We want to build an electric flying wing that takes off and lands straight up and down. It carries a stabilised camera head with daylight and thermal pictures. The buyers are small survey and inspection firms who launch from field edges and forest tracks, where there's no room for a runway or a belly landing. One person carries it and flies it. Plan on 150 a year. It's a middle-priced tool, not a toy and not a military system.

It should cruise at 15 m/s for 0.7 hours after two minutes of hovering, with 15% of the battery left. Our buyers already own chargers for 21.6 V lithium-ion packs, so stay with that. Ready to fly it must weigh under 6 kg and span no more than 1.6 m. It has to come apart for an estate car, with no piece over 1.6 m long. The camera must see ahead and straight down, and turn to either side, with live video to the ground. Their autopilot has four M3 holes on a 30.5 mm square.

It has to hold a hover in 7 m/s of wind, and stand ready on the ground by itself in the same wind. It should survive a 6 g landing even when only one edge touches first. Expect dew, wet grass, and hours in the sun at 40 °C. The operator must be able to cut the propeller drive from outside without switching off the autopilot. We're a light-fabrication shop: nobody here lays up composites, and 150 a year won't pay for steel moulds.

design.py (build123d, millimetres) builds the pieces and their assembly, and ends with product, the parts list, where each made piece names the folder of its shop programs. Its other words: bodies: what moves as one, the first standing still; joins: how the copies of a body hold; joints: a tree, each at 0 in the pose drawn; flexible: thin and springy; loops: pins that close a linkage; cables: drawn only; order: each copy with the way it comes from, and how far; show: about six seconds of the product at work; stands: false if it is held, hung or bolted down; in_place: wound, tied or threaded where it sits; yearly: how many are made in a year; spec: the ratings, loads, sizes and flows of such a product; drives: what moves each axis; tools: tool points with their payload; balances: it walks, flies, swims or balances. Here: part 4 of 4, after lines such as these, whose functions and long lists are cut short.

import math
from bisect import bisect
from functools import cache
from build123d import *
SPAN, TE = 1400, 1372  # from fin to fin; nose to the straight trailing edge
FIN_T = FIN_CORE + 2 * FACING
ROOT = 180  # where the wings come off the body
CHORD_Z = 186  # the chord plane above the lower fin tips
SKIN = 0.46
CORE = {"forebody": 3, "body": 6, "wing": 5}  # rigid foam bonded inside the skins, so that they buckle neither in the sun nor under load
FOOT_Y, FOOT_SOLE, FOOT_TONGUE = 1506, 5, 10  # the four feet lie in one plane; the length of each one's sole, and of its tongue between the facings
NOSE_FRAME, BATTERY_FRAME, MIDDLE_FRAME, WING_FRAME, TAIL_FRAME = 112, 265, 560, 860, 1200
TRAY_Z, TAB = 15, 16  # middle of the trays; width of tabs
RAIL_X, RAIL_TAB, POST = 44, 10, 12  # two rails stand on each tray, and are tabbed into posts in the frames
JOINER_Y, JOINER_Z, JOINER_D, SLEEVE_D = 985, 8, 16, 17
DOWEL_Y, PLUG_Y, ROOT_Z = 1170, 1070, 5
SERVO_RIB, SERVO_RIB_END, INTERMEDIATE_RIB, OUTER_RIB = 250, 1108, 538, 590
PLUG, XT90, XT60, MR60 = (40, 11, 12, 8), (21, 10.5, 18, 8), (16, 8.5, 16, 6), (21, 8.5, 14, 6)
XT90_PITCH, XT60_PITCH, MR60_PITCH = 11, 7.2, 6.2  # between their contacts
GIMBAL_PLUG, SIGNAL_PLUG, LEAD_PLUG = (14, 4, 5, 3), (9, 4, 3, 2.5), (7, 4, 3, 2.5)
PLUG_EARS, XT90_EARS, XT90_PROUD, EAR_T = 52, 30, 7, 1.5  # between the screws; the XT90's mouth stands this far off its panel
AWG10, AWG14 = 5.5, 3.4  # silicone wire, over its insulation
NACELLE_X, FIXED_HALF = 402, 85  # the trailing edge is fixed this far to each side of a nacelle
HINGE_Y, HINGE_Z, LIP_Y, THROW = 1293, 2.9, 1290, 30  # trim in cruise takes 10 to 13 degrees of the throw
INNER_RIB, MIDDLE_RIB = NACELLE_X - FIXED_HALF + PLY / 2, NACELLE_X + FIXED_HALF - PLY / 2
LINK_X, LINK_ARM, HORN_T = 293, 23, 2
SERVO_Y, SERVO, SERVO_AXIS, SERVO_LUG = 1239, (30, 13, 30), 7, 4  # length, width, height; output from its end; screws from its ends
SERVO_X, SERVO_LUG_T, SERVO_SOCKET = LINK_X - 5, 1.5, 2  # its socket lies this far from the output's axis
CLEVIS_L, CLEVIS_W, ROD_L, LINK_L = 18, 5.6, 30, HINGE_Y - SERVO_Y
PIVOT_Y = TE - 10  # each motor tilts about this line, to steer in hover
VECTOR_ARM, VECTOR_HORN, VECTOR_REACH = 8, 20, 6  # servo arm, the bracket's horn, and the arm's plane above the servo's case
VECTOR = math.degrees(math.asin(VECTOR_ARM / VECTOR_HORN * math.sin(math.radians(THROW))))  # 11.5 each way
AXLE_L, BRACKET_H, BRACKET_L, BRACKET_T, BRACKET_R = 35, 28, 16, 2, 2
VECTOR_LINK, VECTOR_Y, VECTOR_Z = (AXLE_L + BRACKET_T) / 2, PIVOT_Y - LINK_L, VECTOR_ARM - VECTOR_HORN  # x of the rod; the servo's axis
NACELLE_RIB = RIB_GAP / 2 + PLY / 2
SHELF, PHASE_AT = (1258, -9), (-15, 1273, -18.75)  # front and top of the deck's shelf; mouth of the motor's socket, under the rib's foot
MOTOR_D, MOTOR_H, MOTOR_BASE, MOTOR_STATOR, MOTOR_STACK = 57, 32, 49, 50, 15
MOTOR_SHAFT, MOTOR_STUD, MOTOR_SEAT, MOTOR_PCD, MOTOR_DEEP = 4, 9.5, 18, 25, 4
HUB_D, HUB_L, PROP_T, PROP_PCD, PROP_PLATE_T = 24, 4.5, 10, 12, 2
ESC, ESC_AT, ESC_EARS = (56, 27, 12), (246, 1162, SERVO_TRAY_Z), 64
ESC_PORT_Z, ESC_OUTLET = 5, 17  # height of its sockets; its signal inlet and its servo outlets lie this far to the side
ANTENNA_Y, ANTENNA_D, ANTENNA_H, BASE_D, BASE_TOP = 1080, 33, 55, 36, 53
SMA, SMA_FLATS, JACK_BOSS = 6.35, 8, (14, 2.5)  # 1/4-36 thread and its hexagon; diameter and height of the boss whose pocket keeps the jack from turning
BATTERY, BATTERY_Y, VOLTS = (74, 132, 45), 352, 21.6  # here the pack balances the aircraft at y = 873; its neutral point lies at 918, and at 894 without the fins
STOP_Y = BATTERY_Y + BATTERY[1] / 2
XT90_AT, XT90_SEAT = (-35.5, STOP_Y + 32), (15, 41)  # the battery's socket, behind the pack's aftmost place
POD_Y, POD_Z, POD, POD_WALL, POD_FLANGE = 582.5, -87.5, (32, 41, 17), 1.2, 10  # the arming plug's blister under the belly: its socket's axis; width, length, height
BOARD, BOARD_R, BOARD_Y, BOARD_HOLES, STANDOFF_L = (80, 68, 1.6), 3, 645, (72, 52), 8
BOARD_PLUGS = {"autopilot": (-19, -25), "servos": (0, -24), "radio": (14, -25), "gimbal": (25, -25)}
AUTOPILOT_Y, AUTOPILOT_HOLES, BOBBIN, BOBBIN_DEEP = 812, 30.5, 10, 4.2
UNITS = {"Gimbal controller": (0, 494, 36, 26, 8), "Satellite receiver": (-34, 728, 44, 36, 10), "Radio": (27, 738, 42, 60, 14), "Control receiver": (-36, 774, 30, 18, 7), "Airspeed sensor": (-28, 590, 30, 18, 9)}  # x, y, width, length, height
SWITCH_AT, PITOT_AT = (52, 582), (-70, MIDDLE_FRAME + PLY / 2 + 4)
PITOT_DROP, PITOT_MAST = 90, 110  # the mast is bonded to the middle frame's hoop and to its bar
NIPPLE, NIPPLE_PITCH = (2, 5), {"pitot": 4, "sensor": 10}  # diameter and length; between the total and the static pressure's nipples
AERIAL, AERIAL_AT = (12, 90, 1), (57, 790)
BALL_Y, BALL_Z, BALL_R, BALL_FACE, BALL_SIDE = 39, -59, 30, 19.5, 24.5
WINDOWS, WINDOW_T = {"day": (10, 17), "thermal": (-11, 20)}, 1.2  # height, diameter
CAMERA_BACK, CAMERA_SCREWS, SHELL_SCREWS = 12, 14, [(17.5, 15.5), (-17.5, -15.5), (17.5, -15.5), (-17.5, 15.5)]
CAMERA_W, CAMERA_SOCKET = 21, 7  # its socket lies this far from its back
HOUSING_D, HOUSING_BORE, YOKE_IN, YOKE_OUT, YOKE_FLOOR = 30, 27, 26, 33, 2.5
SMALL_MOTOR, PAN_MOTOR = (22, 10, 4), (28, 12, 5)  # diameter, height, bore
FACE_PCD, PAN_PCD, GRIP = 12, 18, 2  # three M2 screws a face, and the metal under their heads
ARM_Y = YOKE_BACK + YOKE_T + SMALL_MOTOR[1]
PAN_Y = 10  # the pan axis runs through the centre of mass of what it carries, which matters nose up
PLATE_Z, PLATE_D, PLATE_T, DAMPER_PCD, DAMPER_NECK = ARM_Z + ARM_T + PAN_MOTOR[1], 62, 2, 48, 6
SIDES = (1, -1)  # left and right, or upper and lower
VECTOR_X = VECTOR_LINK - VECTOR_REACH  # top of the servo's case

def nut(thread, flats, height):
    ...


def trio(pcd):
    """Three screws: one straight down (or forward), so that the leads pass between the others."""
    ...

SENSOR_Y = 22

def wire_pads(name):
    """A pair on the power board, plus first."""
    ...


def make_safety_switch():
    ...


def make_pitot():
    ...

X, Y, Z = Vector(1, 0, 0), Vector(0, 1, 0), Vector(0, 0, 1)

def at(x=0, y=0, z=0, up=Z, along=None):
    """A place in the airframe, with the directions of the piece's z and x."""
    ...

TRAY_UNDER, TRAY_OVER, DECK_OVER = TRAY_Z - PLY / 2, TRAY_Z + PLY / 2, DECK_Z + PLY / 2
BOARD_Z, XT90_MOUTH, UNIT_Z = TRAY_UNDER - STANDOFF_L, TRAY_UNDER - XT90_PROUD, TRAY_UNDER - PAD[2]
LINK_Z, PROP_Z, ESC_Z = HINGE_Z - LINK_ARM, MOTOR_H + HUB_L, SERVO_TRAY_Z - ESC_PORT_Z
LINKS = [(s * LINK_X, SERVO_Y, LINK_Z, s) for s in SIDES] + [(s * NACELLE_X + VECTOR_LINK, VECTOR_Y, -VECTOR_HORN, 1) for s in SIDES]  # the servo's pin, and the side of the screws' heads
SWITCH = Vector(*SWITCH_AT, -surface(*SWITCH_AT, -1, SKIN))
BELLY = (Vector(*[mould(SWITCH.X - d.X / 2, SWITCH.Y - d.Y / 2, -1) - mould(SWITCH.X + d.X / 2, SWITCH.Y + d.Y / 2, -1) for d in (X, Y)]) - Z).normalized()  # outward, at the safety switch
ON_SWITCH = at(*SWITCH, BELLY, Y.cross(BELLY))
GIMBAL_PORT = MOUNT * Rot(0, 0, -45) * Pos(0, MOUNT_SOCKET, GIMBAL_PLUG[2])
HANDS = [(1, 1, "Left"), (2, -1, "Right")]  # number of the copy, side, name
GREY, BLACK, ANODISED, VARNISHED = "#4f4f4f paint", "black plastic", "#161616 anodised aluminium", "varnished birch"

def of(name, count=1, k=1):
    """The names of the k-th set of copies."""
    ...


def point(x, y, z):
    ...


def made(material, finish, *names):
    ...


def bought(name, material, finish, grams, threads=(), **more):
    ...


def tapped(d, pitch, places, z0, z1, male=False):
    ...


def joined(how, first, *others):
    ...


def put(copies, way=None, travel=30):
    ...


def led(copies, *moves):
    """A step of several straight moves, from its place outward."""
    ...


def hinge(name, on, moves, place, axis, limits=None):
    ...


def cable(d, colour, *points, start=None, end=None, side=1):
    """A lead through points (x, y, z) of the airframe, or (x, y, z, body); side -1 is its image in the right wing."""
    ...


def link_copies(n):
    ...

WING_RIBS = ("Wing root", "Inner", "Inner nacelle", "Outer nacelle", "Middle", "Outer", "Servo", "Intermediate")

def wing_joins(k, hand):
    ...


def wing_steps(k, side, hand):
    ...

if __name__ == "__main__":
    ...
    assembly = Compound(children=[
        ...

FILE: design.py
        ON_SWITCH * make_safety_switch(),  # Safety switch
        ON_SWITCH * nut(7, 10, 2),  # Switch nut
        at(*PITOT_AT, -PITOT_DROP) * make_pitot(),  # Pitot
    ])


def port(name, across, along, out=0):
    """A socket in the side of a module, or a point so far in front of it."""
    x, y, width, length, _ = UNITS[name]
    return (x + across * (width / 2 - 3.5 + out), y + along * (length / 2 - 3.5 + out), UNIT_Z - 4)


def pad(name, k):
    """The first (plus) or second wire pad of a pair on the power board."""
    x, y = wire_pads(name)[k]
    return (x, BOARD_Y - y, BOARD_Z)


def outlet(name):
    """A plug on the power board, and the way aft from it."""
    x, y = BOARD_PLUGS[name]
    return [(x, BOARD_Y - y, BOARD_Z - BOARD[2]), (x, BOARD_Y - y + 1, -6), (x, BOARD_Y - y + 18, -16)]


def hose(way, colour):
    """From the pitot mast's front (-1) or rear (1) nipple to the airspeed sensor."""
    (x, y), (sensor_x, sensor_y, width, *_), top = PITOT_AT, UNITS["Airspeed sensor"], PITOT_MAST - PITOT_DROP
    near, far = y + way * NIPPLE_PITCH["pitot"] / 2, sensor_y + way * NIPPLE_PITCH["sensor"] / 2
    loop = [(x + dx, near + share * (far - near), top + dz) for dx, share, dz in ((0, 0, NIPPLE[1]), (-13, 0.2, 20), (-27, 0.55, 5), (-12, 0.9, -11))]
    return cable(3, colour, *loop, (sensor_x - width / 2 + 2 - NIPPLE[1], far, UNIT_Z - 4), start=Z, end=X)


def in_gimbal(body, *points):
    return [(x, y + BALL_Y, z + BALL_Z, body) for x, y, z in points]


def root_pin(k, side=1, wing=False):
    """Contacts of the root connector: coax, plus, minus, throttle and tilt, elevon servo."""
    return (side * (ROOT + (PLUG[2] if wing else -PLUG[2])), PLUG_Y + 7.5 * (k - 2), ROOT_Z)


def to_root(k, side):
    """Through the wing frame and over the joiner."""
    lane = side * (142 - 5.5 * k)
    return [(lane, WING_FRAME, 20), (lane, JOINER_Y, 23), (lane, root_pin(k)[1] - 28, 14), root_pin(k, side)]


def down_arm(x, lift):
    """From the gimbal's socket through the pan motor, and along the arm's groove into the roll motor; lift: above the groove's floor."""
    way = [Vector(p) for p in ((9.5, 58), (9.5, PLATE_Z), (9.5, 37), (10.3, 33.6), (13.2, 32.5), (17, 33.8), (20, 34.2), (24, 34.15), (27.5, 34.15), (32, 31.6), (45, 21.9), (48.4, 18.5), (48.4, 13), (48.3, 4), (47.6, 1.2), (45, 0.3))]
    across = [Z.cross(b - a).normalized() for a, b in zip([way[0], *way], [*way[1:], way[-1]])]
    lane = [(x, *tuple(p + n * lift)[:2]) for p, n in zip(way, across)]
    return in_gimbal("airframe", *from_socket(x, 9.5 + lift), *lane[:2]) + in_gimbal("pan arm", *lane[2:])


def from_socket(x, y):
    """Over the mount, to a place (x, y) in its bush."""
    return [(x + 14.1, y + 14.6, 63.5), (x + 6.5, y + 6.5, 67), (x + 0.5, y + 0.5, 64.5)]


def round_yoke(side):
    """Through the roll motor, up the liner and along the yoke's groove into a side housing."""
    bend = [(side * (8.5 + 22 * math.sin(a)), 11.5 + 22 * math.cos(a), 8) for a in [k * math.pi / 12 for k in range(6)]]
    return in_gimbal("yoke", *[(side * 0.72, y, z) for y, z in ((37.5, -0.6), (34.8, -0.4), (33.4, 2), (33.5, 6.6))], (side * 1.9, 33.5, 8.4), (side * 5, 33.5, 8.3), *bend, (side * 30.5, 11.5, 7.9), (side * 31.1, 5.5, 4.8))


def to_nacelle(lane):
    """From the speed controller through both ribs."""
    return [(300, 1188 + lane, -2), (INNER_RIB, 1178 + lane, 2), (NACELLE_X - NACELLE_RIB, 1222 + lane, 3)]


def down_notch(k, side):
    """A phase lead's way down through the lower skin's notch, clear of its edges, into the motor's socket."""
    return [(NACELLE_X - 8 - 5 * k, 1232 + k, -2), (NACELLE_X - 7 * side - 5.5 * k, 1241, -12), (NACELLE_X + side * PHASE_AT[0] - MR60_PITCH * k, PHASE_AT[1] - MR60[2], PHASE_AT[2])]


POLES = list(enumerate(("red", "black")))
PILOT_Z, CUPS_Z = TRAY_UNDER - BOBBIN - 6, XT90_MOUTH + XT90[2]
XT90_PINS = (-XT90_PITCH / 2, XT90_PITCH / 2)
SOCKET_PINS = [(XT90_AT[0], XT90_AT[1] + d) for d in XT90_PINS]
GIMBAL_Y = UNITS["Gimbal controller"][1]
ESC_FRONT, ESC_REAR = ESC_AT[1] - ESC[1] / 2, ESC_AT[1] + ESC[1] / 2
CAMERA_PLUG = (-CAMERA_W / 2 - LEAD_PLUG[2], CAMERA_BACK - CAMERA_SOCKET)

# Rails, all from the 21.6 V battery through its protection circuit, the 90 A XT90 socket, 10 AWG leads and the power board's shunt; the converters share a 5 A fuse:
#   motors  21.6 V, both together 29 A in hover, 62 A at full thrust, 72 A at most on a sagging pack: 90 A arming plug (the stop) > board > a branch to each wing
#   branch  36 A at most: 14 AWG pair > 60 A root connector > 60 A XT60 > 60 A controller, which limits its motor to 36 A and 62 Hz > 60 A MR60s and three 14 AWG phases > 45 A motor, 22 A in hover
#   6 V     5 A converter in each controller, 1.5 A stalled: the servo that tilts that motor
#   5 V     3 A converter, 0.9 A: autopilot > satellite receiver, control receiver, airspeed sensor, safety switch
#   6 V     3 A converter, 1 A, 3 A with both servos stalled: autopilot's servo rail > root connectors > elevon servos
#   12 V    3 A converter, 1.9 A: radio; gimbal controller > pan, roll and tilt motors with their encoders, cameras, inertial sensor
# The autopilot drives controllers and servos by pulses, and the gimbal and radio by serial lines; the gimbal controller switches either camera's video to the radio.
# Each thin lead holds supply, return and signals. The gimbal's 26 wires are 0.42 thick: six to each motor (phases, encoder), eight to the ball (5 V, return, two video lines with their return, three for the sensor).
# They are threaded with bare crimped contacts, 1 across, as each link is fitted, and go into the housing of the 26-way plug last; no plug passes a bore.
# Both motors are wired in the same order of phases; the right controller is set to run its motor the other way.
# The 6 V outlet is a JST VH, the 12 V ones are XH and the 5 V one PH, so that no lead fits another rail. The modules on the trays have keyed sockets; their small plugs are left out
CABLES = [
    *[cable(AWG10, colour, (21 + 7 * k, STOP_Y, -28), (11 + 5 * k, STOP_Y + 24 + 5 * k, -37), (-18, STOP_Y + 29 + 9 * k, -38), (*SOCKET_PINS[k], XT90_MOUTH - XT90[2]), start=Y, end=Z) for k, colour in POLES],  # with a bow that lets the pack slide and its plug come out
    *[cable(AWG10, colour, (*SOCKET_PINS[k], CUPS_Z), (-33 + 6 * k, SOCKET_PINS[k][1] + 24, 54 - 7 * k), (-31 + 7 * k, MIDDLE_FRAME, 50), (-29 + 6 * k, BOARD_Y - 42 + 14 * k, 36 + 6 * k), pad("battery", k), start=Z, end=-Z) for k, colour in POLES],
    *[cable(AWG10, "red", (XT90[2] - XT90_PROUD, POD_Y + d, POD_Z), (25, POD_Y + d, POD_Z + 17), (12 + 1.5 * d, BOARD_Y - 42, -36), (*pad("arming", k)[:2], BOARD_Z - BOARD[2]), start=X, end=Z) for k, d in enumerate(XT90_PINS)],
    *[cable(AWG14, colour, pad(hand.lower(), k), (18 + 11 * s, BOARD_Y - 6 + 6 * k, 44 - 6 * k), (s * RAIL_X, BOARD_Y + 36 - 8 * s + 8 * k, 55 - 4 * k), (s * (108 - 6 * k), 780, 36), *to_root(1 + k, s), start=Z, end=s * X) for _, s, hand in HANDS for k, colour in POLES],
    cable(2.4, "black", *outlet("autopilot"), (-6, 740, -14), (-4, 775, -4), (-4, AUTOPILOT_Y - 17.5, PILOT_Z), start=-Z, end=Y),
    cable(2.4, "orange", *outlet("servos"), (0, 740, -14), (0, 775, -4), (0, AUTOPILOT_Y - 17.5, PILOT_Z), start=-Z, end=Y),
    cable(2, "red", *outlet("radio")[:2], (17, BOARD_Y + 38, -12), (24, BOARD_Y + 49, 0), port("Radio", 0, -1, 8), port("Radio", 0, -1), start=-Z, end=Y),
    cable(2, "red", *outlet("gimbal")[:2], (38, BOARD_Y + 22, -16), (48, BOARD_Y - 10, -12), (56, MIDDLE_FRAME, -2), (48, GIMBAL_Y + 24, 7), port("Gimbal controller", 1, 0, 14), port("Gimbal controller", 1, 0), start=-Z, end=-X),
    cable(2, "grey", port("Gimbal controller", -1, 0), port("Gimbal controller", -1, 0, 14), (-48, GIMBAL_Y + 24, 7), (-56, MIDDLE_FRAME, -2), (-52, 620, -9), (-42, 680, -8), (-12, 702, -1), (-3, 724, 7), port("Radio", -1, 0), start=-X, end=X),
    cable(2, "grey", port("Gimbal controller", 0, 1), (-8, GIMBAL_Y + 19, 6), (-32, GIMBAL_Y + 22, 0), (-54, GIMBAL_Y + 40, -5), (-61, MIDDLE_FRAME, -7), (-58, 660, -12), (-52, 800, -8), (-17.5, AUTOPILOT_Y + 5, PILOT_Z), start=Y, end=X),
    cable(2, "grey", port("Radio", 0, 1), port("Radio", 0, 1, 12), (31, 797, 2), (17.5, AUTOPILOT_Y - 5, PILOT_Z), start=Y, end=-X),
    cable(1.1, "black", port("Radio", 1, 0), port("Radio", 1, 0, 7), (AERIAL_AT[0], AERIAL_AT[1] - 28, 7), (*AERIAL_AT, TRAY_UNDER - AERIAL[2]), start=X),
    cable(2, "grey", port("Satellite receiver", 0, 1), (-28, 754, 7), (-14, 764, 2), (-8, 782, PILOT_Z), (-6.5, AUTOPILOT_Y - 17.5, PILOT_Z), start=Y, end=Y),
    cable(2, "grey", port("Control receiver", 0, 1), (-34, 796, 4), (-17.5, AUTOPILOT_Y - 5, PILOT_Z), start=Y, end=X),
    cable(2, "grey", port("Airspeed sensor", 0, 1), (-32, 604, 9.5), (-46, 612, 9), (-52, 690, -2), (-46, 798, -2), (-17.5, AUTOPILOT_Y, PILOT_Z), start=Y, end=X),
    cable(2, "grey", tuple(SWITCH - BELLY * (12 + SKIN)), (50, 600, -34), (57, 660, -16), (52, 800, -6), (17.5, AUTOPILOT_Y, PILOT_Z), start=-BELLY, end=-X),
    hose(-1, "white"),  # total pressure
    hose(1, "blue"),  # static pressure
    *[cable(1.8, "brown", port("Satellite receiver", 0, -1), *way, (s * 112, 780, 22), *to_root(0, s), start=-Y, end=s * X) for s, way in ((1, [(-28, 703, 9), (-12, 696, TRAY_Z), (18, 702, 28), (RAIL_X, 710, 31)]), (-1, [(-43, 702, 9), (-70, 712, 8)]))],
    *[cable(2.2, "orange", (s * (2 + 4 * (k - 3)), AUTOPILOT_Y + 17.5, PILOT_Z), (s * 40, 848 - 3 * (k - 3), -2), (s * (104 - 5 * (k - 3)), 846 - 3 * (k - 3), 8), *to_root(k, s), start=Y, end=s * X) for s in SIDES for k in (3, 4)],
    *[lead for _, s, hand in HANDS for lead in (
        cable(1.8, "brown", root_pin(0, wing=True), (SERVO_RIB, 1062, 8), (INNER_RIB, 1078, 8), (NACELLE_X - NACELLE_RIB, ANTENNA_Y, 12), (NACELLE_X, ANTENNA_Y, BASE_TOP - 12), start=X, end=Z, side=s),
        *[cable(AWG14, colour, root_pin(1 + k, wing=True), (234 - 7 * k, 1078 + 4 * k, 8), (240, 1106, 6 - 5 * k), (ESC_AT[0] + s * XT60_PITCH * (k - 0.5), ESC_FRONT - XT60[2], ESC_Z), start=X, end=Y, side=s) for k, colour in POLES],  # plus lies on the XT60's flat side, so the left wing's pair crosses
        cable(2.2, "orange", root_pin(3, wing=True), (220, 1088, 8), (227, 1110, 10), (ESC_AT[0] - s * ESC_OUTLET, 1129, 6), (ESC_AT[0] - s * ESC_OUTLET, ESC_FRONT - SIGNAL_PLUG[2], ESC_Z), start=X, end=Y, side=s),
        *[cable(1.2, colour, *[(x, y + d, z) for x, y, z in (root_pin(4, wing=True), (205 - d, 1104, 6), (203 - d, 1180, 0), (232 - d, 1236, 0), (SERVO_X - SERVO[2] - LEAD_PLUG[2], SERVO_Y + SERVO_SOCKET, HINGE_Z))], start=X, end=X, side=s) for colour, d in (("orange", 1.3), ("red", 0), ("brown", -1.3))],
        *[cable(AWG14, "black", (ESC_AT[0] - MR60_PITCH * k, ESC_REAR + MR60[2], ESC_Z), (ESC_AT[0] + 17 - k, 1209 + 5.5 * k, -6), *to_nacelle(4.4 * k), *down_notch(k, s), start=Y, end=Y, side=s) for k in (-1, 0, 1)],
        *[cable(AWG14, "black", *[(s * NACELLE_X + x + pitch * k, y, z) for x, y, z, pitch in ((PHASE_AT[0], PHASE_AT[1] + MR60[2], PHASE_AT[2], MR60_PITCH), (-17, 1300, -22.5, 4.5), (-23, 1322, -22, 3.8), (-11, 1344, -15, 3.8))], (s * NACELLE_X + 3.8 * k, TE + 5.5, -20.5, f"{hand.lower()} mount"), start=Y, end=Y) for k in (-1, 0, 1)],  # with a bow that lets the motor tilt
        cable(2.2, "orange", (ESC_AT[0] + ESC_OUTLET, ESC_REAR + LEAD_PLUG[2], ESC_Z), (276, 1189, -1), *to_nacelle(-9), *[(NACELLE_X + s * x, y, z) for x, y, z in ((-1, 1225, 1), (-6, 1243, -20), (-26, 1255, -20), (-32, 1298, -16), (VECTOR_X - SERVO[2] - LEAD_PLUG[2], VECTOR_Y, VECTOR_Z - SERVO_SOCKET))], start=Y, end=s * X, side=s),
    )],
    cable(2.7, "black", port("Gimbal controller", 0, -1), (9, GIMBAL_Y - 22, 7), (36, GIMBAL_Y - 30, 5), (54, STOP_Y, 4), (57, BATTERY_FRAME, 4), (24, NOSE_FRAME, 6.2), (24, 90, 20), (-14, 94, 36), (-40, 70, 24), (-20, 50, 32), (8, 57, 32), tuple((GIMBAL_PORT * Pos(0, 0, GIMBAL_PLUG[2] - CHORD_Z)).position), start=-Y, end=-Z),  # with a loop that lets the gimbal down out of its well
    cable(1.3, "black", *in_gimbal("airframe", *from_socket(0, 8.3), (0, 8.3, 58), (0, 8.3, PLATE_Z)), end=-Z),
    cable(1.3, "black", *down_arm(0, 1.1), end=-Y),
    cable(1.3, "black", *down_arm(0.72, 0), *round_yoke(1), *in_gimbal("yoke", (30.6, 1.6, 1), (YOKE_IN, 0.3, 0.3)), end=-X),
    cable(1.4, "black", *down_arm(-0.72, 0), *round_yoke(-1), *in_gimbal("yoke", (-30.8, 1.8, 1.4), (-27, 0, 0)), *in_gimbal("ball", (-19.5, 0, 0), (-16, 2.5, 5), (*CAMERA_PLUG, WINDOWS["day"][0])), end=X),
    cable(1.2, "black", *in_gimbal("ball", (*CAMERA_PLUG, WINDOWS["day"][0] - 2), (-16, 6, 0), (*CAMERA_PLUG, WINDOWS["thermal"][0] + 2)), start=-X, end=X),
    cable(1.2, "black", *in_gimbal("ball", (CAMERA_PLUG[0], CAMERA_PLUG[1] + 1, WINDOWS["day"][0] + 2), (-15, 11, 6), (-10, 16, 1), (-5, SENSOR_Y - 1.5, 0)), start=-X, end=X),
]

MOTOR = "brushless outrunner motor 5015, 240 KV, 22 V, 45 A"
SERVO_NAME = "digital wing servo 30 x 13 x 30, metal gears, 6 V 1.5 A, 0.5 N m"
PAN_NAME, SMALL_NAME = (f"hollow-shaft brushless gimbal motor {size}, 12 V 0.4 A, with magnetic encoder and end stop" for size in ("2204, 28 x 12", "1803, 22 x 10"))
ROOT_CONNECTOR = "blind-mate wing connector, 2 x 60 A, 6 signals and 1 coax"
CORE_SHEET = "rigid PMI sandwich core sheet, 32 kg/m3, scored to drape"
CENTRE = [(0, 0)]
BALL = (0, BALL_Y, BALL_Z)
LONGERONS = {"Upper": ["Ridge longeron-1", *of("Upper longeron", 2)], "Lower": of("Lower longeron", 2)}
BODY_BACKINGS = [f"{name} backing-1" for name in ("Nose", "Left chine", "Right chine")]
BODY_FRAMES = [f"{name} frame-1" for name in ("Nose", "Battery", "Middle", "Wing", "Tail")]

product = {
    "name": "VTOL flying wing UAV",
    "yearly": 150,
    "balances": True,
    "stands": False,
    "pieces": {
        **made("ASA", GREY, "Upper body shell", "Lower body shell", "Left upper skin", "Left lower skin", "Right upper skin", "Right lower skin"),
        **{f"{hand} fin": {"folder": "fin", "material": "plywood", "finish": GREY} for *_, hand in HANDS},
        **made("aluminium 7075-T6", GREY, "Fin facing", "Inner facing"),
        "Servo strap": {"folder": "servo_strap", "material": "stainless spring steel 301", "finish": "steel", "flexible": True},
        **made("aluminium 5052-H32", "aluminium", "Fin bush"),
        **made("plywood", VARNISHED, "Nose frame", "Battery frame", "Middle frame", "Wing frame", "Tail frame", "Spine", "Body root rib", "Chine strip", "Battery tray", "Tray rail", "Avionics tray", "Avionics rail", "Doubler"),
        **made("plywood", VARNISHED, "Ridge longeron", "Upper longeron", "Lower longeron", "Main spar", "Rear spar", "Spar doubler", "Leading edge strip", "Servo tray", *[f"{name} rib" for name in WING_RIBS]),
        **made("plywood", "black paint", "Nose deck"),
        **made("phenolic laminate", BLACK, "Body sleeve", "Wing sleeve"),
        **made("PA12", GREY, "Battery hatch", "Avionics hatch", "Arming pod", "Upper foot", "Lower foot", *[f"{hand} {name}" for *_, hand in HANDS for name in ("inner elevon", "outer elevon", "servo cover", "upper nacelle", "lower nacelle")]),
        **made("PA12", BLACK, "Battery hatch frame", "Avionics hatch frame", "Gimbal well", "Battery stop", "Ball front", "Ball rear"),
        **made("PA12", BLACK, "Nose backing", "Nacelle deck", "Wing tongue", "Tongue pocket", "Connector seat", "Socket seat"),
        **made("PA12", BLACK, *[f"{hand} {name}" for *_, hand in HANDS for name in ("tip rib", "cover frame", "antenna base", "chine backing", "inner backing", "outer backing")]),
        **made("aluminium 6061-T6", "aluminium", "Torque tube", "Idler pin"),
        **made("aluminium 6061-T6", ANODISED, "Pan arm", "Yoke", "Propeller hub"),
        **made("aluminium 6061-T6", "dark grey anodised aluminium", "Side cap"),
        **made("aluminium 5052-H32", ANODISED, "Gimbal plate", "Gimbal mount", "Propeller plate", "Motor bracket", "Motor fork"),
        **made("foam", "black foam", "Foam pad"),
        **made("FR4", "green", "Power board"),
        **{f"{half} body core": bought(f"{CORE_SHEET}, {CORE['forebody']} and {CORE['body']} thick, cut to size", "PMI", "white plastic", grams) for half, grams in (("Upper", 64), ("Lower", 54))},
        **{f"{hand} {half} core": bought(f"{CORE_SHEET}, {CORE['wing']} thick, cut to size", "PMI", "white plastic", grams) for *_, hand in HANDS for half, grams in (("upper", 26), ("lower", 22))},
        "Joiner": bought("carbon fibre tube 16 x 14 x 635, ground to 15.9", "carbon fibre", BLACK, 43),
        "Dowel": bought("carbon fibre dowel 6 x 24", "carbon fibre", BLACK, 1),
        "Motor base": bought(MOTOR, "aluminium", ANODISED, 26, tapped(3, 0.5, [tuple(p.position)[:2] for p in PolarLocations(MOTOR_PCD / 2, 4)], 0, MOTOR_DEEP)),
        "Motor windings": bought(MOTOR, "copper", "copper", 104),
        "Motor bell": bought(MOTOR, "aluminium", ANODISED, 95, tapped(3, 0.5, [(s * PROP_PCD / 2, 0) for s in SIDES], MOTOR_H, MOTOR_H - MOTOR_DEEP)),
        "Left propeller": bought("carbon fibre propeller 21 x 12, right hand", "carbon fibre", GREY, 38),
        "Right propeller": bought("carbon fibre propeller 21 x 12, left hand", "carbon fibre", GREY, 38),
        "Motor controller": bought("brushless speed controller 6S, 60 A, with settable limits on the motor's current and speed, sockets and a 6 V 5 A servo supply", "aluminium", ANODISED, 36),
        "Motor axle": bought("round spacer 6 x 35, M3 in both ends", "stainless steel", "steel", 6.9, tapped(3, 0.5, CENTRE, AXLE_L / 2, AXLE_L / 2 - 8) + tapped(3, 0.5, CENTRE, -AXLE_L / 2, 8 - AXLE_L / 2)),
        "Supply plug": bought("XT60 plug, 60 A", "PA6", "yellow plastic", 4),
        "Signal plug": bought("keyed signal plug, four poles, 1.25 pitch", "PA6", "white plastic", 0.1),
        "Phase plug": bought("MR60 three-pole plug, 60 A", "PA6", "yellow plastic", 4),
        "Phase socket": bought("MR60 three-pole socket, 60 A", "PA6", "yellow plastic", 4),
        "Lead plug": bought("keyed lead plug, 1.25 pitch", "PA6", "white plastic", 0.1),
        "Servo case": bought(SERVO_NAME, "PA6-GF30", BLACK, 21),
        "Servo arm": bought(SERVO_NAME, "aluminium", ANODISED, 2),
        "Vector arm": bought(SERVO_NAME, "aluminium", ANODISED, 1.5),
        "Clevis": bought("model clevis M2 x 18, screwed pin", "aluminium", ANODISED, 0.8, [*tapped(1.6, 0.35, CENTRE, -HORN_T / 2 - 0.15, -CLEVIS_W / 2), {"male": False, "d": 2, "pitch": 0.4, "from": [CLEVIS_L, 0, 0], "to": [CLEVIS_L - 8, 0, 0]}]),
        "Hinge bush": bought("flanged plain bush 6 x 8 x 4, flange 12, nylon", "PA6", BLACK, 0.2),
        "Spring pin": bought("slotted spring pin ISO 8752 2 x 16, heavy duty, 2.82 kN", "spring steel", "blackened steel", 0.24, flexible=True),
        "Antenna": bought("helix satellite antenna 33 x 55 with SMA plug", "ABS", BLACK, 24, tapped(SMA, 0.7, CENTRE, 2.5, 10)),
        "Antenna jack": bought("SMA bulkhead jack, 50 ohm", "brass", "brass", 3.5, tapped(SMA, 0.7, CENTRE, 0, 11, True)),
        "Jack nut": bought("nut 1/4-36 for SMA", "brass", "brass", 0.4, tapped(SMA, 0.7, CENTRE, 0, 2)),
        "Root socket": bought(f"{ROOT_CONNECTOR}, socket", "PA6", BLACK, 8),
        "Root plug": bought(f"{ROOT_CONNECTOR}, plug", "PA6", BLACK, 8),
        "Float bush": bought("float-mount bush for M3, 4.2 x 1.6, flange 8", "brass", "brass", 0.3),
        "Damper pin": bought("anti-drop pin for gimbal dampers, nylon", "PA6", BLACK, 0.2),
        "Pin washer": bought("push-on cup for an anti-drop pin, nylon", "PA6", BLACK, 0.15),
        "Gimbal socket": bought("26-way wire-to-wire socket, 1 mm pitch", "PA6", "white plastic", 0.5),
        "Gimbal plug": bought("26-way wire-to-wire plug, 1 mm pitch", "PA6", "white plastic", 0.5),
        "Damper": bought("gimbal damper ball, for 6 mm holes", "silicone", "black rubber", 1.2),
        "Cable bush": bought("flanged cable bush, nylon, 5 bore, for a 6.2 mm hole", "PA6", BLACK, 0.1),
        "Cable liner": bought("insulating sleeving 3 bore, cut to 4", "PVC", BLACK, 0.01),
        "Pin liner": bought("insulating sleeving 4.6 bore, cut to 10", "PVC", BLACK, 0.04),
        "Pan stator": bought(PAN_NAME, "aluminium", ANODISED, 14, tapped(2, 0.4, trio(PAN_PCD), 0, 3.6)),
        "Pan rotor": bought(PAN_NAME, "aluminium", ANODISED, 11, tapped(2, 0.4, trio(FACE_PCD), PAN_MOTOR[1], PAN_MOTOR[1] - 3.6)),
        "Gimbal stator": bought(SMALL_NAME, "aluminium", ANODISED, 8, tapped(2, 0.4, trio(FACE_PCD), 0, 3.6)),
        "Gimbal rotor": bought(SMALL_NAME, "aluminium", ANODISED, 6, tapped(2, 0.4, trio(FACE_PCD), SMALL_MOTOR[1], SMALL_MOTOR[1] - 3.6)),
        "Day camera": bought("colour camera module, 5 V 1 W", "ABS", BLACK, 12, tapped(2, 0.4, [(s * CAMERA_SCREWS / 2, 0) for s in SIDES], 0, 4)),
        "Thermal camera": bought("thermal camera core 21 x 21, 5 V 0.5 W", "aluminium", BLACK, 18, tapped(2, 0.4, [(s * CAMERA_SCREWS / 2, 0) for s in SIDES], 0, 4)),
        "Day window": bought("coated glass window 17 x 1.2", "glass", "smoked glass", 0.7),
        "Thermal window": bought("germanium window 20 x 1.2", "glass", "smoked glass", 2),
        "Inertial sensor": bought("inertial sensor module, 3.3 V", "FR4", BLACK, 0.5),
        "Battery": bought("lithium-ion battery pack 6S2P, 21.6 V 10 Ah, 90 A, with protection circuit and thermistor", "PVC", "#27408b plastic", 860),
        "Strap": bought("hook-and-loop battery strap 20 x 300", "fabric", "black fabric", 3, flexible=True),
        "Power socket": bought("XT90 panel socket, 90 A", "PA6", "yellow plastic", 8),
        "Battery plug": bought("XT90 plug, 90 A", "PA6", "yellow plastic", 7),
        "Arming plug": bought("XT90 anti-spark arming plug, a 90 A link that is the motors' stop switch", "PA6", "red plastic", 9),
        "Autopilot": bought("autopilot module 38 x 38, 5 V 2.5 W", "ABS", BLACK, 20),
        "Bobbin": bought("rubber buffer mount 8 x 10 M3, two tapped holes", "rubber", "black rubber", 1, tapped(3, 0.5, CENTRE, 0, BOBBIN_DEEP) + tapped(3, 0.5, CENTRE, BOBBIN, BOBBIN - BOBBIN_DEEP)),
        "Gimbal controller": bought("three-axis gimbal controller module with a two-camera video switch, 12 V 1.5 A", "FR4", "steel", 9),
        "Satellite receiver": bought("two-antenna satellite receiver module, 5 V 0.8 W", "FR4", "steel", 16),
        "Radio": bought("video and telemetry radio module, 12 V 5 W", "aluminium", "aluminium", 38),
        "Control receiver": bought("control receiver module, 5 V 0.3 W", "FR4", BLACK, 4),
        "Airspeed sensor": bought("differential airspeed sensor module with two nipples, 5 V 0.1 W", "FR4", BLACK, 4),
        "Radio aerial": bought("self-adhesive dipole aerial 90 x 12", "FR4", BLACK, 2),
        "Safety switch": bought("push button switch M7, lit, 5 V", "brass", "red plastic", 3, tapped(7, 0.75, CENTRE, -SKIN, 3.4, True)),
        "Switch nut": bought("panel nut M7 x 0.75", "brass", "steel", 0.5, tapped(7, 0.75, CENTRE, 0, 2)),
        "Pitot": bought("pitot-static tube on a mast, with two nipples", "aluminium", ANODISED, 8),
        "Flanged nut": bought("flanged press-in nut M4 for wood", "steel", "zinc steel", 1.4, tapped(4, 0.7, CENTRE, 1, -5)),
        "Standoff": bought("hexagon spacer M3 x 8, tapped through", "brass", "brass", 1.4, tapped(3, 0.5, CENTRE, 0, STANDOFF_L)),
        "Fin screw": {"bought": "ISO10642 M3x8", "finish": GREY},
        **{name: {"bought": size} for size, names in {
            "BEARING 688": ["Bearing inner ring", "Bearing outer ring"],
            "MAGNET 5x3": ["Magnet"],
            "INSERT M3x4": ["Fin insert", "Cover insert", "Deck insert", "Strap insert", "Seat insert"],
            "INSERT M4x6": ["Tongue insert"],
            "ROD M2x30": ["Pushrod"],
            "ISO7089 M4": ["Washer"],
            "ISO4762 M4x10": ["Bolt", "Mount screw"],
            "ISO4762 M3x20": ["Propeller screw"],
            "ISO4762 M3x5": ["Board screw", "Autopilot screw"],
            "ISO4762 M1.6x8": ["Clevis screw"],
            "ISO4032 M1.6": ["Clevis nut"],
            "ISO4032 M2": ["Lock nut"],
            "ISO7380 M3x6": ["Cover screw", "Bracket screw", "Motor screw", "Fork screw", "Nacelle screw", "Strap screw", "Connector screw"],
            "ISO7045 M2x5": ["Gimbal screw", "Camera screw"],
            "TAPPING 2.2x6.5": ["Servo screw", "Shell screw"],
        }.items() for name in names},
    },

    "bodies": {
        "airframe": ["Middle frame-1"],
        **{f"{hand.lower()} {body}": copies for k, _, hand in HANDS for body, copies in {
            "rotor": [f"Motor bell-{k}", f"Propeller hub-{k}", f"{hand} propeller-1", f"Propeller plate-{k}", *of("Propeller screw", 2, k)],
            "arm": [f"Servo arm-{k}"],
            "link": link_copies(k),
            "mount": [*[f"Motor {name}-{k}" for name in ("bracket", "axle", "base", "windings")], *of("Bracket screw", 2, k), *of("Motor screw", 4, k)],
            "vector arm": [f"Vector arm-{k}"],
            "vector link": link_copies(2 + k),
            "flap": [f"{hand} inner elevon-1", f"{hand} outer elevon-1", f"Torque tube-{k}", *of("Spring pin", 2, k)],
        }.items()},
        "pan arm": ["Pan arm-1", "Pan rotor-1", "Gimbal stator-1", *of("Gimbal screw", 3, 2), *of("Gimbal screw", 3, 3)],
        "yoke": ["Yoke-1", "Gimbal rotor-1", "Gimbal stator-2", "Idler pin-1", "Pin liner-1", "Bearing inner ring-1", "Cable liner-1", *of("Side cap", 2), *of("Gimbal screw", 3, 4), *of("Gimbal screw", 3, 5)],
        "ball": ["Ball front-1", "Ball rear-1", "Gimbal rotor-2", "Bearing outer ring-1", "Day window-1", "Thermal window-1", "Day camera-1", "Thermal camera-1", "Inertial sensor-1", *of("Lead plug", 2, 4), *of("Gimbal screw", 3, 6), *of("Camera screw", 4), *of("Shell screw", 4)],
    },
    "joins": [
        *joined("glue", "Battery tray-1", *BODY_FRAMES[1:3], "Doubler-3", "Doubler-4", "Foam pad-1", "Socket seat-1", *of("Tray rail", 2)),
        *joined("glue", "Avionics tray-1", *BODY_FRAMES[2:4], "Radio aerial-1", *of("Foam pad", 5)[1:], *of("Avionics rail", 2)),
        *[join for name, frames in (("Tray rail", BODY_FRAMES[1:3]), ("Avionics rail", BODY_FRAMES[2:4])) for copy in of(name, 2) for join in joined("glue", copy, *frames)],
        *joined("glue", "Spine-1", *BODY_FRAMES[3:], "Body sleeve-1"),
        *[join for k in (1, 2) for join in joined("glue", f"Body root rib-{k}", *BODY_FRAMES[3:], "Body sleeve-1", f"Doubler-{k}", f"Connector seat-{k}", *of("Tongue pocket", 2, k))],
        *[join for k in (1, 2) for join in joined("glue", f"Chine strip-{k}", *BODY_FRAMES[:3], "Nose deck-1", f"Body root rib-{k}", BODY_BACKINGS[0], BODY_BACKINGS[k])],
        *joined("glue", "Ridge longeron-1", *BODY_FRAMES[:4]),
        *[join for copy in LONGERONS["Upper"][1:] + LONGERONS["Lower"] for join in joined("glue", copy, *BODY_FRAMES[1:])],
        *[join for half in LONGERONS for join in joined("glue", f"{half} body shell-1", f"{half} body core-1", *BODY_FRAMES, "Spine-1", *of("Body root rib", 2), *LONGERONS[half], *BODY_BACKINGS)],
        *joined("glue", "Lower body shell-1", "Upper body shell-1", "Battery hatch frame-1", "Avionics hatch frame-1", "Gimbal well-1", "Arming pod-1"),
        *joined("glue", "Nose deck-1", "Gimbal well-1", "Nose frame-1", *of("Doubler", 11)[8:]),
        *[join for k, seat in enumerate([*of("Connector seat", 4), "Socket seat-1", "Arming pod-1"]) for join in joined("press", seat, *of("Seat insert", 2, k + 1))],
        *[join for k, name in enumerate(("Battery hatch frame", "Avionics hatch frame", "Battery hatch", "Avionics hatch")) for join in joined("glue", f"{name}-1", *of("Magnet", 4, k + 1))],
        *[[a, b, "magnet"] for a, b in zip(of("Magnet", 8, 1), of("Magnet", 8, 2))],
        *[[copy, f"Doubler-{k}", "glue"] for copy, k in zip(of("Flanged nut", 5), (3, 4, 9, 10, 11))],
        *[[pad, f"{name}-1", "glue"] for pad, name in zip(of("Foam pad", 5), UNITS)],  # the pads are self-adhesive
        *[join for strap in of("Strap", 2) for join in joined("tie", strap, "Battery-1", "Battery tray-1")],  # pulled tight and closed by hook and loop
        ["Battery plug-1", "Power socket-1", "press"],  # this and the arming plug hold by their sprung contacts
        ["Arming plug-1", "Power socket-2", "press"],
        ["Pitot-1", "Middle frame-1", "glue"],
        *[join for damper in of("Damper", 4) for join in joined("snap", damper, "Gimbal plate-1", "Gimbal mount-1")],
        *[join for k in range(1, 5) for join in joined("press", f"Damper pin-{k}", f"Damper-{k}", f"Pin washer-{k}")],
        ["Gimbal plug-1", "Gimbal socket-1", "press"],
        *[[f"{name} camera-1", copy, "press"] for name, copy in zip(("Day", "Thermal"), of("Lead plug", 2, 4))],
        *joined("glue", "Yoke-1", "Idler pin-1", *of("Side cap", 2)),  # a weak retaining compound, so that they come out for service
        *joined("glue", "Idler pin-1", "Bearing inner ring-1", "Pin liner-1"),
        *joined("glue", "Gimbal mount-1", "Cable bush-1", "Gimbal socket-1"),
        ["Cable bush-2", "Gimbal plate-1", "glue"],
        ["Cable liner-1", "Yoke-1", "glue"],
        *joined("glue", "Ball front-1", "Bearing outer ring-1", "Day window-1", "Thermal window-1"),
        ["Inertial sensor-1", "Ball rear-1", "glue"],
        *[join for k, _, hand in HANDS for join in wing_joins(k, hand)],
    ],
    "joints": [
        *[joint for _, s, hand in HANDS for name in [hand.lower()] for joint in (
            hinge(f"{name} vector", "airframe", f"{name} mount", (s * NACELLE_X, PIVOT_Y, 0), X, (-VECTOR, VECTOR)),
            hinge(f"{name} vector servo", "airframe", f"{name} vector arm", (s * NACELLE_X + VECTOR_X, VECTOR_Y, VECTOR_Z), X, (-THROW, THROW)),
            hinge(f"{name} vector rod", f"{name} vector arm", f"{name} vector link", (s * NACELLE_X + VECTOR_LINK, VECTOR_Y, -VECTOR_HORN), X, (-THROW - 1, THROW + 1)),
            hinge(f"{name} propeller", f"{name} mount", f"{name} rotor", (s * NACELLE_X, TE + MOTOR_H / 2, 0), Y),
            hinge(f"{name} servo", "airframe", f"{name} arm", (s * SERVO_X, SERVO_Y, HINGE_Z), X, (-THROW, THROW)),
            hinge(f"{name} pushrod", f"{name} arm", f"{name} link", (s * LINK_X, SERVO_Y, LINK_Z), X, (-THROW, THROW)),
            hinge(f"{name} elevon", "airframe", f"{name} flap", (s * INNER_RIB, HINGE_Y, HINGE_Z), X, (-THROW, THROW)),
        )],
        hinge("pan", "airframe", "pan arm", (0, BALL_Y + PAN_Y, BALL_Z + PLATE_Z - PAN_MOTOR[1] / 2), Z, (-150, 150)),
        hinge("roll", "pan arm", "yoke", (0, BALL_Y + ARM_Y - SMALL_MOTOR[1] / 2, BALL_Z), Y, (-35, 35)),
        hinge("tilt", "yoke", "ball", BALL, X, (-20, 90)),
    ],
    "loops": [{"between": [f"{hand} {link}", f"{hand} {driven}"], "at": point(x, y + LINK_L, z), "axis": list(X)} for (link, driven), pins in zip((("link", "flap"), ("vector link", "mount")), (LINKS[:2], LINKS[2:])) for hand, (x, y, z, _) in zip(("left", "right"), pins)],
    "drives": [  # hover takes 0.85 N m at 2940 rpm from each motor, for two minutes a flight; at their peak the two give 80 N, 1.6 times the weight
        *[{"joint": f"{hand.lower()} propeller", "by": [f"Motor base-{k}", f"Motor bell-{k}"], "rated": 1.0, "peak": 1.4, "speed": 62 * 360} for k, _, hand in HANDS],
        *[{"joint": f"{hand.lower()} servo", "by": [f"Servo case-{k}", f"Servo arm-{k}"], "rated": 0.35, "peak": 0.5, "speed": 400} for k, _, hand in HANDS],
        *[{"joint": f"{hand.lower()} vector servo", "by": [f"Servo case-{2 + k}", f"Vector arm-{k}"], "rated": 0.35, "peak": 0.5, "speed": 400} for k, _, hand in HANDS],  # in hover, full tilt gives 4.8 N m of pitch, enough for a wind of 8 m/s, or 4 N m about the thrust line
        {"joint": "pan", "by": ["Pan stator-1", "Pan rotor-1"], "rated": 0.02, "peak": 0.03, "speed": 90},
        {"joint": "roll", "by": ["Gimbal stator-1", "Gimbal rotor-1"], "rated": 0.01, "peak": 0.015, "speed": 90},
        {"joint": "tilt", "by": ["Gimbal stator-2", "Gimbal rotor-2"], "rated": 0.01, "peak": 0.015, "speed": 90},
    ],
    "tools": [{"on": "Ball front-1", "at": point(0, BALL_Y - BALL_FACE, BALL_Z), "payload_kg": 0}],
    "cables": CABLES,
    "order": [  # screws go into metal with thread locker; those of wings, fins, covers and propellers have a nylon patch instead
        put("Middle frame-1"),
        {"group": "battery floor", "steps": [put("Battery tray-1"), put(of("Tray rail", 2), Z)]},
        put("@battery floor", -Y),
        put("Battery frame-1", -Y),
        {"group": "avionics floor", "steps": [put("Avionics tray-1"), put(of("Avionics rail", 2), Z)]},
        put("@avionics floor", Y),
        put("Wing frame-1", Y),
        put("Spine-1", Y),
        put("Tail frame-1", Z, 60),
        put("Chine strip-1", X),
        put("Nose frame-1", -X),
        put("Chine strip-2", -X),
        put("Body root rib-1", X),
        put("Body root rib-2", -X),
        put("Body sleeve-1", X, 370),
        put("Nose deck-1", Z),
        *[step for k, s, hand in HANDS for step in (
            put([f"Doubler-{k}", f"Connector seat-{k}", *of("Tongue pocket", 2, k)], -s * X),
            put([f"{hand} chine backing-1", *of("Seat insert", 2, k)], s * X),
            put(f"Root socket-{k}", s * X),
            put(of("Float bush", 2, k), s * X),
            put(of("Connector screw", 2, k), s * X),
        )],
        put("Nose backing-1", -Y),
        put(LONGERONS["Upper"], Z),
        put(LONGERONS["Lower"], -Z),
        put([*of("Doubler", 2, 2), *of("Doubler", 11)[8:]], Z),
        put(of("Flanged nut", 5), Z),
        {"group": "socket seat", "steps": [put("Socket seat-1"), put(of("Seat insert", 2, 5), -Z)]},
        put("@socket seat", Z),
        put(["Power socket-1", *of("Standoff", 4), *of("Bobbin", 4)], -Z),
        put(of("Connector screw", 2, 5), -Z),
        put([*of("Board screw", 4), *of("Autopilot screw", 4)], Z),
        put(["Power board-1", "Autopilot-1", "Battery stop-1", "Radio aerial-1", *of("Foam pad", 5)], -Z),
        put([*[f"{name}-1" for name in UNITS], *of("Washer", 2), *of("Board screw", 4, 2), *of("Autopilot screw", 4, 2)], -Z),
        put(of("Bolt", 2, 3), -Z),
        {"group": "belly", "steps": [
            put("Lower body shell-1"),
            put("Lower body core-1", Z, 110),
            put(["Battery hatch frame-1", "Avionics hatch frame-1", "Gimbal well-1", "Arming pod-1"], Z, 110),
            put(of("Magnet", 8), -Z),
            put(of("Seat insert", 2, 6), -X),
            put("Power socket-2", -X),
            put(of("Connector screw", 2, 6), -X),
            put("Safety switch-1", -BELLY, 110),
            put("Switch nut-1", BELLY),
        ]},
        put("@belly", -Z, 120),
        {"group": "back", "steps": [put("Upper body shell-1"), put("Upper body core-1", -Z, 110)]},
        put("@back", Z, 120),
        put("Pitot-1", -Z, 120),
        {"group": "gimbal", "steps": [
            put("Gimbal plate-1"),
            put(["Pan stator-1", "Pan rotor-1"], -Z),
            put([*of("Gimbal screw", 3, 1), *of("Damper", 4), "Cable bush-2"], Z),
            put("Gimbal mount-1", Z),
            put([*of("Damper pin", 4), "Cable bush-1", "Gimbal socket-1"], Z),
            put(of("Pin washer", 4), -Z, 10),
            put("Pan arm-1", -Z),
            put(of("Gimbal screw", 3, 2), -Z, 10),
            {"group": "head", "steps": [
                put("Yoke-1"),
                put("Cable liner-1", Z),
                put(["Gimbal stator-1", "Gimbal rotor-1"], Y),
                put(of("Gimbal screw", 3, 4), -Y),
                {"group": "ball", "steps": [
                    put("Ball front-1"),
                    put(["Day window-1", "Thermal window-1"], -Y),
                    put(["Gimbal stator-2", "Gimbal rotor-2"], X),
                    put(of("Gimbal screw", 3, 6), -X, 10),
                    put(["Bearing inner ring-1", "Bearing outer ring-1"], -X),
                    {"group": "cameras", "steps": [put("Ball rear-1"), put("Inertial sensor-1", -Y), put(["Day camera-1", "Thermal camera-1"], -Y), put(of("Camera screw", 4), Y), put(of("Lead plug", 2, 4), -X, 10)]},
                    put("@cameras", Y, 40),
                    put(of("Shell screw", 4), Y),
                ]},
                led("@ball", -1.25 * X, 60 * Z),  # its leads slide down the slots in the cheeks
                put("Idler pin-1", -X),
                put("Pin liner-1", -X),
                put(of("Gimbal screw", 3, 5), X),
                put("Side cap-1", X),
                put("Side cap-2", -X),
            ]},
            put("@head", -Y, 80),
            put(of("Gimbal screw", 3, 3), Y),
            put("Gimbal plug-1", Z),
        ]},
        put("@gimbal", -Z, 110),
        put(of("Mount screw", 3), -Z, 80),
        put("Joiner-1", X, 520),
        *[step for k, s, hand in HANDS for step in (
            {"group": f"{hand} wing", "steps": wing_steps(k, s, hand)},
            put(f"@{hand} wing", s * X, 150),
            put(of("Bolt", 2, k), -Z),
            {"group": f"{hand} leg", "steps": [put(f"Inner facing-{k}"), put(f"{hand} fin-1", s * X), put(of("Fin bush", 3, k), s * X), put(f"Fin facing-{k}", s * X), put([f"Upper foot-{k}", f"Lower foot-{k}"], Y)]},
            put(f"@{hand} leg", s * X),
            put(of("Fin screw", 3, k), s * X),
            put(f"Propeller hub-{k}", Y),
            put(f"{hand} propeller-1", Y),
            put(f"Propeller plate-{k}", Y),
            put(of("Propeller screw", 2, k), Y),
        )],
        put("Battery-1", -Z, 120),
        {"put": of("Strap", 2), "in_place": "threaded"},
        put("Battery plug-1", -Z, 20),
        {"group": "battery lid", "steps": [put("Battery hatch-1"), put(of("Magnet", 4, 3), Z)]},
        {"group": "avionics lid", "steps": [put("Avionics hatch-1"), put(of("Magnet", 4, 4), Z)]},
        put("@battery lid", -Z),
        put("@avionics lid", -Z),
        put("Arming plug-1", -X, 20),
    ],
    "show": [
        {"move": {"left propeller": -540, "right propeller": 540, "left servo": THROW, "right servo": THROW, "left vector servo": 28, "right vector servo": 28, "tilt": 60}, "seconds": 1.5, "steady": True},
        {"move": {"left propeller": -1080, "right propeller": 1080, "left servo": -THROW, "right servo": THROW, "left vector servo": -28, "right vector servo": 28, "pan": 100, "roll": 25}, "seconds": 1.5, "steady": True},
        {"move": {"left propeller": -1620, "right propeller": 1620, "left servo": THROW, "right servo": -THROW, "left vector servo": 28, "right vector servo": -28, "pan": -100, "roll": -25, "tilt": 20}, "seconds": 1.5, "steady": True},
        {"move": {"left propeller": -2160, "right propeller": 2160, "left servo": 0, "right servo": 0, "left vector servo": 0, "right vector servo": 0, "pan": 0, "roll": 0, "tilt": 0}, "seconds": 1.5, "steady": True},
    ],
    "spec": {
        "size": [SPAN + FIN_T, FOOT_Y, 400],
        "grams": 4200,
        "volts": VOLTS,
        "watts": 185,  # in cruise at 15 m/s
        "run_hours": 0.7,  # after two minutes of hover, with 15% left
        "mates": [["Motor bracket-1", "PCD 25"], ["Avionics tray-1", "holes 30.5"]],
        "loads": [
            *[{"on": f"Motor bell-{k}", "newtons": 40, "way": list(-Y)} for k, *_ in HANDS],  # full thrust
            *[{"joint": f"{hand.lower()} elevon", "newton_metres": 0.35} for *_, hand in HANDS],
            *[{"joint": f"{hand.lower()} vector", "newton_metres": 0.35 * VECTOR_HORN / VECTOR_ARM} for *_, hand in HANDS],
            *[{"on": f"Upper foot-{k}", "newtons": 150, "way": list(-Y), "at": point(s * SPAN / 2, FOOT_Y, 195)} for k, s, _ in HANDS],  # a landing of 6 g on one pair of feet; the upper pair twists the tips most
        ],
    },
}
